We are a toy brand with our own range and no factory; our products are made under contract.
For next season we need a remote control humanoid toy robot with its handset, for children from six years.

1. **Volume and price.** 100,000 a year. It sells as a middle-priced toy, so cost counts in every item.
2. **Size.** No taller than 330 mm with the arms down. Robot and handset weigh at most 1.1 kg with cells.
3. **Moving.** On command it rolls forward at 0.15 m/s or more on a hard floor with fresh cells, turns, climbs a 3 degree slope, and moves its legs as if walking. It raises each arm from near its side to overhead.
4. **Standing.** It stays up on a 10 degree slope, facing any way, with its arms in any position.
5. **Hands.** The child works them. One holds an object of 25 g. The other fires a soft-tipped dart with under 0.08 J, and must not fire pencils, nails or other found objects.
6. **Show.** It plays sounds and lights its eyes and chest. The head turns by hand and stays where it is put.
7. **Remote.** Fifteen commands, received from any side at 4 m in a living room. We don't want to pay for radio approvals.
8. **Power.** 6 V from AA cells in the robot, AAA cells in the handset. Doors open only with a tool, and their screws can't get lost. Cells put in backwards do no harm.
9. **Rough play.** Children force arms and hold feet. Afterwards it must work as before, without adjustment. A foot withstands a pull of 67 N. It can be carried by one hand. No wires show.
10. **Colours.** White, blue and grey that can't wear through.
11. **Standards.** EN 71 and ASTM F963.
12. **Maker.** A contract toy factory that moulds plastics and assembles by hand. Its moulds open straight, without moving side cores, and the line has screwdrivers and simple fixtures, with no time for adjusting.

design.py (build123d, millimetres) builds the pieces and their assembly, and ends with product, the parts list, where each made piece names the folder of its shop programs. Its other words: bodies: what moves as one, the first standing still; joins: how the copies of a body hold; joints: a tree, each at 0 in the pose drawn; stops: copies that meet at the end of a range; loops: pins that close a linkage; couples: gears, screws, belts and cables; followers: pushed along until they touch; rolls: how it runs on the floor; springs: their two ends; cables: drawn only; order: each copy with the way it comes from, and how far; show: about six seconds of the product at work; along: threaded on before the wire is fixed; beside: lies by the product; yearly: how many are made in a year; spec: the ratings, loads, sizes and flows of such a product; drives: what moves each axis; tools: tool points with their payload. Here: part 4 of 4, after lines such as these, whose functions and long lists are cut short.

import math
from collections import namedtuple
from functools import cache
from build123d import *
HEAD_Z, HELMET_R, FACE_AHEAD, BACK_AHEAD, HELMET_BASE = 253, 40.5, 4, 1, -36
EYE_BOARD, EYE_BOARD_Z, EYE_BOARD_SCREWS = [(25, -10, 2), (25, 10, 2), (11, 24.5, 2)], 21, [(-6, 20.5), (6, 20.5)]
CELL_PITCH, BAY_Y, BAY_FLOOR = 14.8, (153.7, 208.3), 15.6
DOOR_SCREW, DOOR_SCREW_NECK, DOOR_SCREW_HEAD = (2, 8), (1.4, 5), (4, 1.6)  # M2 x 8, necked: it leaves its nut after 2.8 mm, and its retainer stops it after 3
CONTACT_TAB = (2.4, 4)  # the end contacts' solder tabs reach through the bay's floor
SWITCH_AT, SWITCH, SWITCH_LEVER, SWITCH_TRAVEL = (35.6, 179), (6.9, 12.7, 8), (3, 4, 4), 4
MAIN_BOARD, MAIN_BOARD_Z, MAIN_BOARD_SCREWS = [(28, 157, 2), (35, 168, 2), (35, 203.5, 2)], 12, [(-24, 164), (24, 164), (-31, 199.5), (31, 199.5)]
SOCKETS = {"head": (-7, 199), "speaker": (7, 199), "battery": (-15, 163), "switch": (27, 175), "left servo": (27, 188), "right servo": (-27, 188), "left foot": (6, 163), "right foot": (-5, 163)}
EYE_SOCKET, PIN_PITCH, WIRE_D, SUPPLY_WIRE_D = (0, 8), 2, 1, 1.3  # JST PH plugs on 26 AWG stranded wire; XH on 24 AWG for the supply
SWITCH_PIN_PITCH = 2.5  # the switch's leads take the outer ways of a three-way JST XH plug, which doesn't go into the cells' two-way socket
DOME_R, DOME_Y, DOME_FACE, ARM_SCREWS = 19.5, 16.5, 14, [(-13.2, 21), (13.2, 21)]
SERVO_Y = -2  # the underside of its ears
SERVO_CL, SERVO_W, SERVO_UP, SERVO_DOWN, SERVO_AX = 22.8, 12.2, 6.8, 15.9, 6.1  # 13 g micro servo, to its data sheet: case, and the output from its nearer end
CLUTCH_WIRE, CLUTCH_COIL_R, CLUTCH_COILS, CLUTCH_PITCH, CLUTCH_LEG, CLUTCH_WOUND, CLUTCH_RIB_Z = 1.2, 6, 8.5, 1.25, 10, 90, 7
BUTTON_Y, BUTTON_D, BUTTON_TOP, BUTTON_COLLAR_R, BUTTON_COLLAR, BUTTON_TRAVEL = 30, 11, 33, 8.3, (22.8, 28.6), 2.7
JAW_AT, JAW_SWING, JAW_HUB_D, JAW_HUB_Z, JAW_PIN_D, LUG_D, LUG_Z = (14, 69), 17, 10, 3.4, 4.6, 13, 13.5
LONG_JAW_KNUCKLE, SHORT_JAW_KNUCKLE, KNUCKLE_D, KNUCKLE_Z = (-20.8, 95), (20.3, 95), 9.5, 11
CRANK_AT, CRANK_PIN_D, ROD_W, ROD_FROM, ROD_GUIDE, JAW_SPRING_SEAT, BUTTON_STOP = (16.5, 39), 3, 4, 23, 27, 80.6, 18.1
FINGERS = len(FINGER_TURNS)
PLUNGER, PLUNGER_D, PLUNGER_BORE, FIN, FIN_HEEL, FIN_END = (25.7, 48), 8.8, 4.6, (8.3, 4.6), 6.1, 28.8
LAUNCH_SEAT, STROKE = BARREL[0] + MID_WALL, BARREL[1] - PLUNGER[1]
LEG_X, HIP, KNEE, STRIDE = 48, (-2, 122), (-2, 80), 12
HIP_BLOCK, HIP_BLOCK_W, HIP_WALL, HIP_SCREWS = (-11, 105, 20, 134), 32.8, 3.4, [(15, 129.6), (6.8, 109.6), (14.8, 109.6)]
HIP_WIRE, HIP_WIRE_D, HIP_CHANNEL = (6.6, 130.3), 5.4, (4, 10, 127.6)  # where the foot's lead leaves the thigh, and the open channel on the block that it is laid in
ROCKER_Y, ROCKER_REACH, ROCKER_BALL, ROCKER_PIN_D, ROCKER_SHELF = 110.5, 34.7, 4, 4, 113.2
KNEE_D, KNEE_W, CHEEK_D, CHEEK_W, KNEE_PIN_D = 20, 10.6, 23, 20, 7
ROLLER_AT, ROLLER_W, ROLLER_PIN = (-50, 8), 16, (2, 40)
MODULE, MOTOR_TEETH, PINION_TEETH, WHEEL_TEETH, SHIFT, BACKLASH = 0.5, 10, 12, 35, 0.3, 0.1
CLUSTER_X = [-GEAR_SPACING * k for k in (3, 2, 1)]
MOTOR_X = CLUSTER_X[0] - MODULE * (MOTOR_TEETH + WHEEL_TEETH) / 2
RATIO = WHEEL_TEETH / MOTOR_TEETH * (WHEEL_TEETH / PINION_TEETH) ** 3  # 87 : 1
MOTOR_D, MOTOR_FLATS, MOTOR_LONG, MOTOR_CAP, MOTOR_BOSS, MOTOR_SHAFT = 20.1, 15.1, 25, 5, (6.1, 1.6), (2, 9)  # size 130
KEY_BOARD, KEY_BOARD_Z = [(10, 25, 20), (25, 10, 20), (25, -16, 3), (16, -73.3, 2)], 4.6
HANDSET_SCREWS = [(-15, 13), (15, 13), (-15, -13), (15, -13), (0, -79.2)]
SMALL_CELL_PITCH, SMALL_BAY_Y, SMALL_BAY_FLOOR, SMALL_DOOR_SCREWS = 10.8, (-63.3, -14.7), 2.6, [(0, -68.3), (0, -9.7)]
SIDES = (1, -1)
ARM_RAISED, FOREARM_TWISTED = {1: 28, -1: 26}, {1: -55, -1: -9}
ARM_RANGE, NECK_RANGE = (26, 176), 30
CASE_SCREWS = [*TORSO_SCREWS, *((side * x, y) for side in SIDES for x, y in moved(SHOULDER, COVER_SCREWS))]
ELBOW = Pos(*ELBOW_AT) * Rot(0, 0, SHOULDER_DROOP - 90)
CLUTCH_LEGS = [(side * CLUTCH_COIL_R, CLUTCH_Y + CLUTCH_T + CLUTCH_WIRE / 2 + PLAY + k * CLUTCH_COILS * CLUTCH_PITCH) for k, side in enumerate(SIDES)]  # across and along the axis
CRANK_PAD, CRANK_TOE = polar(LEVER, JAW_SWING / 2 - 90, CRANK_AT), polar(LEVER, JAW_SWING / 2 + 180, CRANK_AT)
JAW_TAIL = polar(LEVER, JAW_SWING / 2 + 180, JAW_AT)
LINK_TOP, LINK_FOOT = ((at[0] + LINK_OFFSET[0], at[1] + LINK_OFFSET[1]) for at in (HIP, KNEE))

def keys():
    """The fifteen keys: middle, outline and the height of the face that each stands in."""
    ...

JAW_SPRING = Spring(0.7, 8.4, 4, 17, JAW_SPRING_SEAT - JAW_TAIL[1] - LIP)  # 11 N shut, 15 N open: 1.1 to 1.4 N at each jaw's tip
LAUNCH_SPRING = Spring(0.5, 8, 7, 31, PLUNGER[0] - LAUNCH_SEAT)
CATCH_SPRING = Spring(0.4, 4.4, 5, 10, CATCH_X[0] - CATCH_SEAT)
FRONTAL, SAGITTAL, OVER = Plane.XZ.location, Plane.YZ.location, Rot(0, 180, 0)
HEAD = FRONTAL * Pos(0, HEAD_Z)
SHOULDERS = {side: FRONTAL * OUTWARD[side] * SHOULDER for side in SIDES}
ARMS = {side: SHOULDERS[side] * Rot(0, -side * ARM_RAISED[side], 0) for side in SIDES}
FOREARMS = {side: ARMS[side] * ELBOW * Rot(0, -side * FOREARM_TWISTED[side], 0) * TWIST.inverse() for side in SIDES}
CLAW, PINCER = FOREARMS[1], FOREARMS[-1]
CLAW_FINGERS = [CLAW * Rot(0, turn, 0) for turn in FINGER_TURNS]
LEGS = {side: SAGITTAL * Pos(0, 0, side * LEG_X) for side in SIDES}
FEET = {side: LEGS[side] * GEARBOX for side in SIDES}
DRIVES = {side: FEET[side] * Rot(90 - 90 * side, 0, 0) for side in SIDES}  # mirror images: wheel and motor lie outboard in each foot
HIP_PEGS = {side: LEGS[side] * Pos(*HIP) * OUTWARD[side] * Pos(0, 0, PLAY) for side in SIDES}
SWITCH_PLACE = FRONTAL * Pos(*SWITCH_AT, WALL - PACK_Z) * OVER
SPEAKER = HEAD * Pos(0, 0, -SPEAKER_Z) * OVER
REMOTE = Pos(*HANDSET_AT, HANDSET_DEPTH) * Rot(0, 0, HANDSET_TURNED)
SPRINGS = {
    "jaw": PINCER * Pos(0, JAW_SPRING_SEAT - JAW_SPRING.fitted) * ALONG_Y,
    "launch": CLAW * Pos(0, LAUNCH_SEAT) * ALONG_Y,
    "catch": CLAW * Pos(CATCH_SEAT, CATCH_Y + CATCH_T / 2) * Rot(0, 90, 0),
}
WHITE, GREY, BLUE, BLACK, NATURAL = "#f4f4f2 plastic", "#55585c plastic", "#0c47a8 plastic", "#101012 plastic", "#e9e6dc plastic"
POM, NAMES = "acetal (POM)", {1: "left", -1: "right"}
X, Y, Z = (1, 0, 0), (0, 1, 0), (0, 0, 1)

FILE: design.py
MADE = [
    ("ABS", WHITE, "Torso front, Torso back, Battery door, Bezel, Helmet front, Helmet back, Left forearm shell, Left forearm lid, Right forearm shell, Right forearm lid, Wrist half, Button yoke, Barrel"),
    ("ABS", WHITE, "Left thigh shell, Left thigh lid, Right thigh shell, Right thigh lid, Left leg shell, Left leg lid, Right leg shell, Right leg lid, Handset top, Handset bottom, Handset door"),
    ("ABS", GREY, "Waist band, Buckle, Upper arm shell, Upper arm lid, Button, Left thigh panel, Right thigh panel, Leg link"),
    ("ABS", BLUE, "Bib, Ear cap, Long jaw shell, Long jaw lid, Short jaw shell, Short jaw lid, Claw base, Finger shell, Finger lid, Foot trim left, Foot trim right"),
    ("ABS", BLACK, "Handset ring, Wheel"),
    (POM, BLACK, "Left gearbox case, Left gearbox lid, Right gearbox case, Right gearbox lid, Motor plate"),
    ("ABS", "#ee5a17 plastic", "Badge"),
    ("ABS", "#c4161c plastic", "Dart stem"),
    ("TPE", "#c4161c rubber", "Dart tip"),
    ("PC", BLACK, "Visor"),
    ("PC", WHITE, "Left hip half, Right hip half"),
    ("PC", "#1560c8 plastic", "Eye, Jewel"),
    (POM, NATURAL, "Clutch driver, Pincer rod, Bell crank, Plunger, Catch, Rocker, Roller, Motor pinion, Cluster gear, Axle gear"),
    ("rubber NR", "black rubber", "Tyre"),
    ("silicone", "#1c86d4 rubber", "Key mat"),
    ("cold-heading steel C10C", "nickel", "Axle"),
    ("spring steel", "steel", "Clutch spring, Jaw spring, Launch spring, Catch spring"),
    ("FR4", "green", "Main board, Eye board, Key board"),
]
BOUGHT = [
    ("Torso screw, Helmet screw, Arm screw, Forearm screw, Hip block screw, Hip screw, Thigh screw, Leg screw, Handset screw, Board screw, Eye board screw, Gearbox screw", {"bought": "TAPPING 2.3x8"}),
    ("Door screw, Handset door screw", {"bought": "captive pan head screw M2 x 8, cross recess, necked shank", "material": "steel", "finish": "zinc steel", "grams": 0.25,
                                        "threads": [{"male": True, "d": DOOR_SCREW[0], "pitch": 0.4, "from": [0, 0, -DOOR_SCREW_NECK[1]], "to": [0, 0, -DOOR_SCREW[1]]}]}),
    ("Retainer", {"bought": "retaining washer for M2 captive screws, 4.5 x 0.4", "material": "PA6", "finish": NATURAL, "grams": 0.006, "flexible": True}),
    ("Door nut", {"bought": "INSERT M2x3"}),
    ("Jaw screw, Finger screw", {"bought": "TAPPING 1.7x6"}),
    ("Hip washer", {"bought": "large washer DIN 9021 M2.5, 8 x 0.8", "material": "steel", "finish": "zinc steel", "grams": 0.28}),
    ("Gear pin", {"bought": "ISO2338 2x20"}),
    ("Roller pin", {"bought": "ISO2338 2x40"}),
    ("Friction ring", {"bought": "ORING 13x2"}),
    ("Cell", {"bought": "CELL AA", "grams": 23}),
    ("Small cell", {"bought": "CELL AAA", "grams": 11.5}),
    ("Infrared lamp", {"bought": "infrared LED 3 mm, 940 nm, 100 mA", "material": "plastic", "finish": "clear", "grams": 0.1}),
    ("Key pill", {"bought": "conductive carbon pill 3 x 0.5", "material": "silicone", "finish": "black rubber", "grams": 0.004}),
    ("Speaker", {"bought": "speaker 28 mm, 8 ohm, 0.5 W", "material": "steel", "finish": "black plastic", "grams": 5}),
    *((name, {"bought": "small brushed DC motor 130, 6 V, 12500 rpm, knurled shaft", "material": "steel", "finish": "zinc steel", "grams": grams}) for name, grams in (("Motor", 16.6), ("Motor shaft", 0.27))),
    *((name, {"bought": "hobby servo micro 13 g, metal gears, 0.18 N m", "material": material, "finish": finish, "grams": grams}) for name, material, finish, grams in (("Servo", "pa6, glass-filled", BLACK, 12.7), ("Servo output", "brass", "brass", 0.69))),
    *((name, {"bought": "slide switch SPDT, 4 mm travel, 3 A", "material": "plastic", "finish": BLACK, "grams": grams}) for name, grams in (("Switch", 1.2), ("Switch lever", 0.1))),
    *((f"{size}{kind} contact".capitalize(), {"bought": f"battery spring contact {cell}, {kind}", "material": "spring steel", "finish": "nickel", "grams": grams * share, "flexible": kind != "plus"})
      for size, cell, share in (("", "AA", 1), ("small ", "AAA", 0.5)) for kind, grams in (("bridge", 1.6), ("plus", 0.6), ("minus", 0.9))),
]


def spot(place, *at):
    return [round(v, 3) for v in (place * Pos(*at)).position]


def way(place, to):
    return [round(v, 5) for v in (place * Pos(*to)).position - place.position]


def back(to):
    return [-v for v in to]


def one(names):
    return [f"{name}-1" for name in names.split(", ")]


def some(name, count, skip=0):
    return [f"{name}-{skip + k + 1}" for k in range(count)]


def own(side, names, count=1):
    """A side's copies of pieces that both sides have, the left ones being numbered first."""
    return [copy for name in names.split(", ") for copy in some(name, count, count * SIDES.index(side))]


def handed(side, names):
    return [f"{NAMES[side].capitalize()} {copy}" for copy in one(names)]


def put(copies, place, to, travel=40, **more):
    return {"put": copies, "from": way(place, to), "travel": travel, **more}


def group(name, first, *steps):
    return {"group": name, "steps": [{"put": first}, *steps]}


def joint(kind, name, on, place, at, axis, **more):
    """A joint that has the name of the body that it moves."""
    return {"name": name, "type": kind, "on": on, "moves": name, "at": spot(place, *at), "axis": way(place, axis), **more}


def slot(first, second, place, at, along):
    return {"type": "slot", "between": [first, second], "at": spot(place, *at), "axis": way(place, Z), "along": way(place, along)}


def spring(copy, sizes, place, first, second):
    return {"copy": copy, "from": [first, spot(place, 0, 0, 0)], "to": [second, spot(place, 0, 0, sizes.fitted)]}


# ---------------------------------------------------------------- bodies, joins and joints
BODIES = {
    "torso": one("Torso front, Torso back"),  # all that is named nowhere counts as torso; so does the handset, which is a thing apart with keys that move
    "switch": one("Switch lever"),
    "neck": [*one("Helmet front, Helmet back, Visor, Eye board, Speaker, Friction ring"), *(copy for name in ("Helmet screw", "Eye", "Ear cap", "Eye board screw") for copy in some(name, 2))],
    "rocker": one("Rocker"),
    "pincer button": ["Button-2", "Button yoke-1"], "bell crank": one("Bell crank"), "pincer rod": one("Pincer rod"),
    "long jaw": [*one("Long jaw shell, Long jaw lid"), *some("Jaw screw", 2)],
    "short jaw": [*one("Short jaw shell, Short jaw lid"), *some("Jaw screw", 2, 2)],
    "trigger": one("Button"), "catch": one("Catch"), "plunger": one("Plunger"), "dart": one("Dart stem, Dart tip"),
}
PILLS = some("Key pill", len(keys()))
HANDS = {1: [*one("Claw base, Barrel, Launch spring, Catch spring"), *(copy for name in ("Finger shell", "Finger lid", "Finger screw") for copy in some(name, FINGERS))], -1: [*some("Wrist half", 2), "Jaw spring-1"]}
JOINS = [
    *([copy, "Torso front-1", "glue"] for copy in one("Bib, Bezel, Buckle, Waist band")), ["Waist band-2", "Torso back-1", "glue"], ["Jewel-1", "Bezel-1", "glue"], ["Badge-1", "Buckle-1", "glue"], ["Switch-1", "Torso back-1", "glue"],
    ["Visor-1", "Helmet front-1", "glue"], *([copy, "Visor-1", "glue"] for copy in some("Eye", 2)), *([copy, "Helmet front-1", "glue"] for copy in some("Ear cap", 2)), ["Speaker-1", "Helmet back-1", "glue"],
    ["Wrist half-1", "Wrist half-2", "press"], ["Button yoke-1", "Button-2", "glue"], *([copy, "Claw base-1", "glue"] for copy in (*some("Finger shell", FINGERS), *some("Finger lid", FINGERS), "Barrel-1")), ["Dart tip-1", "Dart stem-1", "overmould"], ["Handset ring-1", "Handset top-1", "glue"], ["Infrared lamp-1", "Key board-1", "solder"],
    *([copy, shell, "press"] for k, shell in enumerate(one("Torso back, Handset bottom")) for copy in some("Door nut", 2, 2 * k)),
    *([copy, "Key mat-1", "glue"] for copy in PILLS),  # they are vulcanised on in the mat's mould
]
JOINTS = [
    joint("slide", "switch", "torso", SWITCH_PLACE, (0, 0), Y, range=[0, SWITCH_TRAVEL], holds_by=one("Switch, Switch lever")),
    joint("hinge", "neck", "torso", HEAD, (0, HELMET_BASE), Y, range=[-NECK_RANGE, NECK_RANGE], holds_by=one("Friction ring, Torso front")),
    joint("hinge", "rocker", "torso", FRONTAL, (0, ROCKER_Y, -HIP[0]), Y),
]
STOPS, LOOPS, COUPLES, DRIVEN = [], [], [], []
for side, name in NAMES.items():
    ring_copy, clusters = f"Friction ring-{2 + SIDES.index(side)}", own(side, "Cluster gear", 3)
    BODIES |= {
        f"{name} shoulder": [*own(side, "Upper arm shell, Upper arm lid, Servo output, Clutch driver, Clutch spring"), *own(side, "Arm screw", 2), ring_copy],  # the arm turns on the driver, against the spring, only while it is forced
        f"{name} elbow": [*handed(side, "forearm shell, forearm lid"), *own(side, "Forearm screw", 4), *HANDS[side]],
        f"{name} hip": [*handed(side, "thigh shell, thigh lid, thigh panel"), *own(side, "Thigh screw", 2)],
        f"{name} link": own(side, "Leg link"),
        f"{name} knee": [*handed(side, "leg shell, leg lid, gearbox case, gearbox lid"), *own(side, "Leg screw", 4), *own(side, "Foot trim left, Foot trim right, Roller pin, Motor, Motor plate"), *own(side, "Gearbox screw, Gear pin", 3)],
        f"{name} roller": own(side, "Roller"),
        f"{name} wheel": own(side, "Axle, Axle gear, Wheel, Tyre"),
        f"{name} rotor": own(side, "Motor shaft, Motor pinion"),
        **{f"{name} gear {k + 1}": [copy] for k, copy in enumerate(clusters)},
    }
    JOINS += [[*own(side, pair), "press"] for pair in ("Motor pinion, Motor shaft", "Axle gear, Axle", "Wheel, Axle", "Tyre, Wheel")]
    JOINS += [[*handed(side, "thigh panel, thigh shell"), "glue"], *([*own(side, f"Foot trim {NAMES[face]}"), *handed(side, "leg shell" if face == side else "leg lid"), "glue"] for face in SIDES)]
    JOINTS += [
        joint("hinge", f"{name} shoulder", "torso", SHOULDERS[side], (0, DOME_Y), (0, -side, 0), range=[end - ARM_RAISED[side] for end in ARM_RANGE]),
        joint("hinge", f"{name} elbow", f"{name} shoulder", ARMS[side] * ELBOW, (0, 0), (0, -side, 0), after={f"{name} shoulder": 60}, holds_by=[ring_copy, *handed(side, "forearm shell")]),
        joint("hinge", f"{name} hip", "torso", LEGS[side], HIP, Z, range=[-STRIDE, STRIDE], holds_by="load"),  # it swings freely: the foot's wheel drives it and holds it, and the weight keeps the foot on the floor
        joint("hinge", f"{name} link", "torso", LEGS[side], LINK_TOP, Z),
        joint("hinge", f"{name} knee", f"{name} hip", LEGS[side], KNEE, Z),
        joint("hinge", f"{name} roller", f"{name} knee", LEGS[side], ROLLER_AT, Z),
        joint("hinge", f"{name} wheel", f"{name} knee", FEET[side], (0, 0), Z),
        joint("hinge", f"{name} rotor", f"{name} knee", FEET[side], (MOTOR_X, 0), Z),
        *(joint("hinge", f"{name} gear {k + 1}", f"{name} knee", FEET[side], (x, 0), Z) for k, x in enumerate(CLUSTER_X)),
    ]
    STOPS += [{"joint": f"{name} hip", "at": end, "between": handed(side, "thigh lid, hip half")} for end in (-STRIDE, STRIDE)]
    LOOPS += [{"between": [f"{name} link", f"{name} knee"], "at": spot(LEGS[side], *LINK_FOOT), "axis": list(X)}]
    slant = math.degrees(math.atan2(HIP[1] - ROCKER_Y, ROCKER_REACH))  # the ball drops in the thigh's slot, and draws back a little, as both swing
    LOOPS += [slot(f"{name} hip", "rocker", SAGITTAL * Pos(HIP[0], ROCKER_Y, side * ROCKER_REACH) * Rot(side * slant, 0, 0), (0, 0), Y)]
    train = list(zip([f"{name} {body}" for body in ("rotor", "gear 1", "gear 2", "gear 3", "wheel")], [*own(side, "Motor pinion"), *clusters, *own(side, "Axle gear")]))
    COUPLES += [{"follows": fast, "drive": slow, "ratio": -WHEEL_TEETH / (PINION_TEETH if k else MOTOR_TEETH), "between": [small, large]} for k, ((fast, small), (slow, large)) in enumerate(zip(train, train[1:]))][::-1]
    DRIVEN += [  # the motor gives 0.7 mN m at 10000 rpm and 2 mN m at its driver's limit of 0.6 A; four spur stages pass 65 %. The servo bears a third of its stall torque at 6 V for good, and stalls at 0.18 N m on 4.8 V
        {"joint": f"{name} wheel", "by": own(side, "Motor, Motor shaft"), "rated": round(0.0007 * RATIO * 0.65, 3), "peak": round(0.002 * RATIO * 0.65, 2), "speed": round(60000 / RATIO)},
        {"joint": f"{name} shoulder", "by": own(side, "Servo, Servo output"), "rated": 0.075, "peak": 0.18, "speed": 90},
    ]
JOINTS += [
    joint("slide", "pincer button", "right elbow", PINCER, (BUTTON_COLLAR[1], BUTTON_Y), back(X), range=[0, BUTTON_TRAVEL], after={"right shoulder": 60}, holds_by="hand"),
    joint("hinge", "bell crank", "right elbow", PINCER, CRANK_AT, back(Z)),
    joint("slide", "pincer rod", "right elbow", PINCER, (0, CRANK_TOE[1]), Y),
    joint("hinge", "long jaw", "right elbow", PINCER, (-JAW_AT[0], JAW_AT[1]), Z),
    joint("hinge", "short jaw", "right elbow", PINCER, JAW_AT, back(Z)),
    joint("slide", "trigger", "left elbow", CLAW, (BUTTON_COLLAR[1], BUTTON_Y), back(X), range=[0, BUTTON_TRAVEL]),
    joint("slide", "catch", "left elbow", CLAW, (0, BUTTON_Y), back(X), range=[0, BUTTON_TRAVEL]),
    joint("slide", "plunger", "left elbow", CLAW, (0, PLUNGER[1]), Y, range=[0, STROKE], after={"left shoulder": 60, "trigger": BUTTON_TRAVEL}, holds_by=one("Catch, Plunger")),
    joint("slide", "dart", "plunger", CLAW, (0, PLUNGER[1]), Y, range=[0, 50], comes_out=True, after={"left shoulder": 60}, holds_by=one("Dart tip, Claw base")),
]
STOPS += [{"joint": "neck", "at": side * NECK_RANGE, "between": one("Helmet back, Torso back")} for side in SIDES]
STOPS += [{"joint": "plunger", "at": STROKE, "between": one("Plunger, Claw base")}]
LOOPS += [slot("pincer button", "bell crank", PINCER, CRANK_PAD, Y), slot("pincer rod", "bell crank", PINCER, CRANK_TOE, X)]
LOOPS += [slot("pincer rod", jaw, PINCER, (side * JAW_TAIL[0], JAW_TAIL[1]), X) for side, jaw in zip(SIDES, ("short jaw", "long jaw"))]


# ---------------------------------------------------------------- order of assembly
def leg_steps(side):
    name, leg, drive, out, inner = NAMES[side], LEGS[side], DRIVES[side], (0, 0, side), (0, 0, -side)
    trims = {face: own(side, f"Foot trim {NAMES[face * side]}") for face in SIDES}
    return [
        group(f"{name} motor", own(side, "Motor, Motor shaft"), *(put([copy], drive, back(Z), 15) for copy in own(side, "Motor plate, Motor pinion"))),
        group(f"{name} axle", own(side, "Axle"), put(own(side, "Axle gear"), drive, back(Z), 15)),
        group(f"{name} wheel", own(side, "Wheel"), put(own(side, "Tyre"), drive, Z, 15)),
        group(f"{name} gearbox", handed(side, "gearbox case"), put([f"@{name} motor"], drive, back(Z), 55), put(own(side, "Gear pin", 3), drive, back(Z), 25), *(put([copy], drive, back(Z), 25) for copy in own(side, "Cluster gear", 3)),
              put([f"@{name} axle"], drive, back(Z)), put(handed(side, "gearbox lid"), drive, back(Z), 25), put(own(side, "Gearbox screw", 3), drive, back(Z), 15), put([f"@{name} wheel"], drive, Z, 30)),
        group(f"{name} thigh", handed(side, "thigh shell"), put(own(side, "Leg link"), leg, inner, 20), put(handed(side, "thigh lid"), leg, inner, 20), put(own(side, "Thigh screw", 2), leg, inner, 25)),
        group(f"{name} leg", handed(side, "leg shell"), put(trims[1], leg, out), put([f"@{name} gearbox"], leg, inner), put(own(side, "Roller pin"), leg, inner), put(own(side, "Roller"), leg, inner), put([f"@{name} thigh"], leg, inner),
              put(handed(side, "leg lid"), leg, inner), put(own(side, "Leg screw", 4), leg, inner, 50), put(trims[-1], leg, inner)),
    ]


def arm_steps(side):
    name, arm, forearm, lid = NAMES[side], ARMS[side], FOREARMS[side], (0, 0, -side)
    inside = [put([copy], forearm, lid) for copy in (("@launcher", "Catch spring-1") if side > 0 else ("@pincer", "@pincer button", "Bell crank-1"))]
    return [
        group(f"{name} clutch", own(side, "Clutch driver"), put(own(side, "Clutch spring"), arm, Y, 20)),  # the driver's window keeps the spring wound
        group(f"{name} upper arm", own(side, "Upper arm shell"), put([f"@{name} clutch"], arm, back(Z), 25), put(own(side, "Upper arm lid"), arm, back(Z), 25), put(own(side, "Arm screw", 2), arm, back(Z), 30),
              {"put": [f"Friction ring-{2 + SIDES.index(side)}"], "in_place": "opened"}, put(own(side, "Servo, Servo output"), arm, back(Y), 15)),
        group(f"{name} arm", handed(side, "forearm shell"), put([f"@{name} upper arm"], forearm, lid), *inside, put(handed(side, "forearm lid"), forearm, lid), put(own(side, "Forearm screw", 4), forearm, lid)),
    ]


def bay_steps(place, size, cells, nuts):
    """Contacts go into the open shell, the nuts are pressed in hot, and the leads are soldered to the contacts' tabs from its inside."""
    named = lambda name: f"{size}{name}".capitalize()
    return [put([*some(named("bridge contact"), cells - 1), *one(f"{named('plus contact')}, {named('minus contact')}")], place, back(Z), 25), put(nuts, place, Z, 35)]


def door_steps(name, place, screws, retainers):
    return group(name.lower(), one(name), put(some(screws, 2), place, back(Z), 15), put(retainers, place, Z, 10))


ORDER = [
    *(step for side in SIDES for step in leg_steps(side)),
    group("legs", one("Left hip half"), put(one("Rocker"), SAGITTAL, back(Z), 45), put(one("Right hip half"), SAGITTAL, back(Z), 45), put(some("Hip block screw", len(HIP_SCREWS)), SAGITTAL, back(Z), 60),
          *(put(copies, HIP_PEGS[side], Z) for side in SIDES for copies in ([f"@{NAMES[side]} leg"], own(side, "Hip washer"), own(side, "Hip screw"), handed(side, "thigh panel")))),
    *(group(f"{size} jaw", one(f"{size.capitalize()} jaw shell"), put(one(f"{size.capitalize()} jaw lid"), PINCER, Z, 15), put(some("Jaw screw", 2, 2 * k), PINCER, Z, 20)) for k, size in enumerate(("long", "short"))),
    group("pincer", ["Wrist half-2"], *(put([copy], PINCER, Z, 25) for copy in ("@long jaw", "@short jaw", *one("Pincer rod, Jaw spring, Wrist half")))),
    *(group(f"finger {k + 1}", [f"Finger shell-{k + 1}"], put([f"Finger lid-{k + 1}"], place, back(Z), 15), put([f"Finger screw-{k + 1}"], place, back(Z), 15)) for k, place in enumerate(CLAW_FINGERS)),
    group("dart", one("Dart stem"), put(one("Dart tip"), CLAW, Y, 20)),
    group("claw", one("Claw base"), *(put([f"@finger {k + 1}"], CLAW, Y) for k in range(FINGERS))),
    group("launcher", one("Barrel"), *(put([copy], CLAW, Y, 55) for copy in (*one("Launch spring, Plunger, Catch"), "@claw")), put(["@dart"], CLAW, Y, 80), put(one("Button"), CLAW, X, 15)),
    group("pincer button", ["Button-2"], put(one("Button yoke"), PINCER, back(X), 15)),
    *(step for side in SIDES for step in arm_steps(side)),
    group("face", one("Visor"), put(some("Eye", 2), HEAD, back(Z), 30)),
    group("back of head", one("Helmet back"), put(one("Speaker"), HEAD, Z)),
    group("head", one("Helmet front"), put(["@face"], HEAD, back(Z), 50), put(one("Eye board"), HEAD, back(Z)), put(some("Eye board screw", 2), HEAD, back(Z)), put(some("Ear cap", 2), HEAD, back(Z), 20),
          put(["@back of head"], HEAD, back(Z), 20), put(some("Helmet screw", 2), HEAD, back(Z), 45), {"put": one("Friction ring"), "in_place": "opened"}),
    group("jewel", one("Bezel"), put(one("Jewel"), FRONTAL, back(Z), 20)),
    group("back", one("Torso back"), put(one("Switch, Switch lever"), FRONTAL, Z, 45), put(["Waist band-2"], FRONTAL, back(Z)), *bay_steps(FRONTAL, "", 4, some("Door nut", 2))),
    door_steps("Battery door", FRONTAL, "Door screw", some("Retainer", 2)),
    group("robot", one("Torso front"), put(one("Bib"), FRONTAL, back(Z), 45), put(["@jewel"], FRONTAL, Z, 20), *(put([copy], FRONTAL, Z) for copy in one("Waist band, Buckle, Badge")),
          put(one("Main board"), FRONTAL, back(Z)), put(some("Board screw", 4), FRONTAL, back(Z)), *(put([f"@{name}"], FRONTAL, back(Z), 120) for name in ("left arm", "right arm", "legs", "head")),
          put(["@back"], FRONTAL, back(Z), 60), put(some("Torso screw", len(CASE_SCREWS)), FRONTAL, back(Z), 45), put(some("Cell", 4), FRONTAL, back(Z), 20), put(["@battery door"], FRONTAL, back(Z), 15)),
    group("keys", one("Key mat"), put(PILLS, REMOTE, back(Z), 10)),
    group("sender", one("Key board"), put(one("Infrared lamp"), REMOTE, back(Z), 15)),
    group("tray", one("Handset bottom"), *bay_steps(REMOTE, "small ", 2, some("Door nut", 2, 2))),
    door_steps("Handset door", REMOTE, "Handset door screw", some("Retainer", 2, 2)),
    group("handset", one("Handset top"), put(one("Handset ring"), REMOTE, Z, 15), *(put([copy], REMOTE, back(Z), 25) for copy in ("@keys", "@sender", "@tray")), put(some("Handset screw", len(HANDSET_SCREWS)), REMOTE, back(Z), 25),
          put(some("Small cell", 2), REMOTE, back(Z), 20), put(["@handset door"], REMOTE, back(Z), 15)),
    {"put": ["@robot"]}, put(["@handset"], REMOTE, X, 60),
]


# ---------------------------------------------------------------- wiring
def by(body, place, *points):
    return [(body, Vector(spot(place, *at))) for at in points]


def wire(colour, *stretches, d=WIRE_D):
    stations = [station for stretch in stretches for station in stretch]
    heading = lambda k: (stations[min(k + 1, len(stations) - 1)][1] - stations[max(k - 1, 0)][1]).normalized()
    return {"d": d, "finish": f"{colour} plastic", "through": [[body, [round(v, 2) for v in at], [round(v, 3) for v in heading(k)]] for k, (body, at) in enumerate(stations)]}


def from_socket(name, pin_at, pitch=PIN_PITCH):
    """The start of a wire on the back of the main board; pin_at counts from the socket's middle."""
    x, y = SOCKETS[name]
    return by("torso", FRONTAL, *((x + pin_at * pitch, y, MAIN_BOARD_Z - out) for out in (0, 6)))


def foot_wire(side, pole, colour):
    """It comes with its plug on, and is laid in: along the seams of shin and knee, out of the open thigh lid, and into the channel on the hip block."""
    name, k, (aft, high) = NAMES[side], 0.55 * pole, HIP_WIRE
    motor = [(MOTOR_X + 3 + k, 25, 16), (MOTOR_X + 1 + k, 17, 24), (MOTOR_X + 1 + k, 11.5, 26.6), *([(MOTOR_X + 1.8, 0, 26.6)] * (pole > 0)), (MOTOR_X + 0.7, 0.8 - pole * 0.33 * MOTOR_D, 26.6)]
    return wire(colour, from_socket(f"{name} foot", -pole / 2), by("torso", SAGITTAL, (2 + k, 154, side * 5), (aft + k, 143, side * 9), (aft + k, 134, side * 15), (aft + k, high, side * 23), (aft + k, high, side * HIP_BLOCK_W)),
                by(f"{name} hip", LEGS[side], (aft + k, high, -side * 10.5), (aft + k, high, -side * 3), (aft + k, high - 2.5, side * 4), (5 + k, 118, side * 6.5), (5 + k, 108, side * 4), (4.5 + k, 100, side * 2), (1 + k, 89, 0), (KNEE[0] + k, KNEE[1], 0), (KNEE[0] + k, KNEE[1] - KNEE_D / 2, 0)),
                by(f"{name} knee", LEGS[side], (-6 + k, 58, side * 4)), by(f"{name} knee", FEET[side], *((x, y, side * z) for x, y, z in motor)))


CABLES = []  # the leads of cells and switch have a loop of slack, so that they are plugged or soldered with the two shells side by side
for pole, colour in ((1, "red"), (-1, "black")):
    tab, small_tab, k, tip = -pole * 1.5 * CELL_PITCH, -pole * SMALL_CELL_PITCH / 2, 0.8 * pole, CONTACT_TAB[1] - 0.8
    small_loop = [(0, 0.3, tip - SMALL_BAY_FLOOR), (3, 2, -0.5), (4, 10, -3), (4.5, 19, -5), (0.5, 25, -5), (-3.5, 20, -3), (-3, 12, 0), (-2, 5, 1), (-1, 0.5, 2.5), (-1, -1, KEY_BOARD_Z)]
    CABLES += [
        wire(colour, from_socket("battery", -pole / 2), by("torso", FRONTAL, (-11 - k, 155, -1), (0, 153 + k, -5), (8 - k, 160, -5), (2 - k, 171, -4), (tab * 0.4, 184, -3), (tab * 0.9, 197, -4), (tab, BAY_Y[1] - 2.5, -8), (tab, BAY_Y[1] - 1.05, tip - BAY_FLOOR)), d=SUPPLY_WIRE_D),
        wire("red", from_socket("switch", pole, SWITCH_PIN_PITCH), by("torso", FRONTAL, (22 + k, 168, -2), (12, 169 - k, -9), (2 - k, 179, -11), (9, 191 + k, -10), (24, 188 + 2 * k, -7)), by("torso", SWITCH_PLACE, *((0, 2.35 * (1 + pole), -SWITCH[2] - out) for out in (10, 3.2))), d=SUPPLY_WIRE_D),
        wire("yellow", from_socket("speaker", -pole / 2), by("torso", FRONTAL, (1.5 - pole * 0.6, 206, -1)), by("neck", HEAD, (1 - pole * 0.6, HELMET_BASE - 3, -1.5), (1 - pole * 0.6, HELMET_BASE + 6, -1.5), (-2 * pole, -18, -10)), by("neck", SPEAKER, (3 * pole, -9, -10), (3 * pole, -9, -3.1))),
        *(foot_wire(side, pole, colour) for side in SIDES),
        wire(colour, by("torso", REMOTE, *((small_tab - pole * out, SMALL_BAY_Y[1] + y, z) for out, y, z in small_loop))),
    ]
for pin_at, colour in ((-1.5, "red"), (-0.5, "blue"), (0.5, "white"), (1.5, "black")):
    k = 1.15 * pin_at
    CABLES += [wire(colour, from_socket("head", pin_at), by("torso", FRONTAL, (k - 1.5, 206, 1.5)), by("neck", HEAD, (k, HELMET_BASE - 3, 1), (k, HELMET_BASE + 6, 1), (k, -8, 3), *((EYE_SOCKET[0] + pin_at * PIN_PITCH, EYE_SOCKET[1], EYE_BOARD_Z - out) for out in (8, 0))))]
for side, name in NAMES.items():
    loop = [(24, -9.8, 3), (16.5, -5.3, 7.8), (6, -1.3, 9.2), (-3, 0.2, 9.2), (-8, 0.7, 7.3), (-10, 0.5, 3.6)]  # round the servo's front to the end where its lead leaves it
    for pin_at, colour in ((-1, "orange"), (0, "red"), (1, "brown")):
        k = 1.15 * side * pin_at
        lead = [*((x, y + k, z) for x, y, z in loop), (-9, 0.7 * k, 0.6 + 0.7 * k), (-SERVO_AX + 1.5, 0, k)]
        CABLES += [wire(colour, from_socket(f"{name} servo", pin_at), by("torso", SHOULDERS[side], *((x, SERVO_Y - SERVO_DOWN + 4 + y, side * z) for x, y, z in lead)))]


product = {
    "name": "Airbot infrared humanoid toy robot",
    "yearly": 100000,
    "pieces": {
        **{name: {"folder": name.lower().replace(" ", "_"), "material": material, "finish": finish} for material, finish, names in MADE for name in names.split(", ")},
        **{name: dict(entry) for names, entry in BOUGHT for name in names.split(", ")},
    },
    "bodies": BODIES,
    "joins": JOINS,
    "joints": JOINTS,
    "stops": STOPS,
    "loops": LOOPS,
    "couples": COUPLES,
    "followers": [{"joint": "catch", "between": one("Catch, Button"), "toward": -1}],
    "rolls": {"along": [0, -1, 0], "wheels": [[f"{NAMES[side]} {body}", *own(side, piece)] for side in SIDES for body, piece in (("wheel", "Tyre"), ("roller", "Roller"))]},
    "springs": [
        *({"copy": own(side, "Clutch spring")[0], **{end: [f"{name} shoulder", spot(ARMS[side], *at, CLUTCH_LEG)] for end, at in zip(("from", "to"), CLUTCH_LEGS)}} for side, name in NAMES.items()),
        spring("Jaw spring-1", JAW_SPRING, SPRINGS["jaw"], "pincer rod", "right elbow"),
        spring("Launch spring-1", LAUNCH_SPRING, SPRINGS["launch"], "left elbow", "plunger"),
        spring("Catch spring-1", CATCH_SPRING, SPRINGS["catch"], "left elbow", "catch"),
    ],
    # 6 V rail, 1.3 A with all four drives at their rating and 3.4 A if all stall at once: four AA cells > two-way "battery" socket > 2 A resettable fuse > a MOSFET that blocks cells put in backwards > slide switch (three-way "switch" socket), which stops everything.
    #   Foot motors, 0.25 A each at their rating: a dual bridge (DRV8833) that limits each to 0.6 A, a resettable fuse each (holds 0.25 A, trips at 0.5), a red and a black wire from each "foot" socket through hip and knee.
    #   Shoulder servos, 0.35 A each at their rating and 0.8 to 1 A stalled: a resettable fuse each (holds 0.35 A, trips at 0.7) and a pulse from the controller, three wires from each "servo" socket. Their potentiometers are inside them.
    #   The controller reads the shunts of feet and servos, and switches off a drive that is held for 0.3 s.
    #   Speaker, 8 ohm: a bridge amplifier (PAM8302A, 0.5 W) on a 3.3 V regulator of its own, two yellow wires through the neck. Jewel lamp, 10 mA: a transistor.
    # Held rail, 30 mA, behind a Schottky diode with 1000 uF: it bridges 90 ms while starting drives pull half-used cells down to 2.9 V.
    #   3.3 V, 15 mA, from a low-dropout regulator on the main board: controller and sound memory.
    #   Eye board, four wires from the "head" socket through the neck: two lamps of 8 mA, and the 38 kHz receiver on its own 3.3 V regulator. There are no brakes, encoders or fans.
    # Handset, 3 V, 100 mA pulses: two AAA cells > two wires > key board > infrared lamp, on its own legs.
    "cables": CABLES,
    "order": ORDER,
    "drives": DRIVEN,
    "tools": [{"on": "Long jaw shell-1", "at": spot(PINCER, 0, LONG_JAW_KNUCKLE[1]), "payload_kg": 0.025}],
    "beside": one("Handset bottom"),
    "show": [
        {"move": {"switch": SWITCH_TRAVEL, "left shoulder": 30, "right shoulder": 30}, "light": True, "seconds": 0.5},
        {"move": {"roll": 40, "left hip": STRIDE, "left shoulder": 55, "right shoulder": 25}, "seconds": 0.6},
        {"move": {"roll": 100, "left hip": -STRIDE, "left shoulder": 25, "right shoulder": 60}, "seconds": 0.9},
        {"move": {"roll": 140, "left hip": 0, "left shoulder": 65, "right shoulder": 135, "left elbow": 110, "right elbow": 30, "neck": -20}, "seconds": 1.4},
        {"move": {"pincer button": BUTTON_TRAVEL, "neck": 20}, "seconds": 0.6},
        {"move": {"pincer button": 0, "trigger": BUTTON_TRAVEL}, "seconds": 0.5},
        {"move": {"plunger": STROKE}, "seconds": 0.15},
        {"move": {"dart": 50}, "seconds": 0.25},
        {"move": {"right shoulder": 10, "right elbow": 0, "neck": 0}, "seconds": 1.3},
    ],
    "spec": {"grams": 940, "volts": 6},  # an estimate, with wires and the parts on the boards: 850 g for the robot with its cells, 90 g for the handset
}
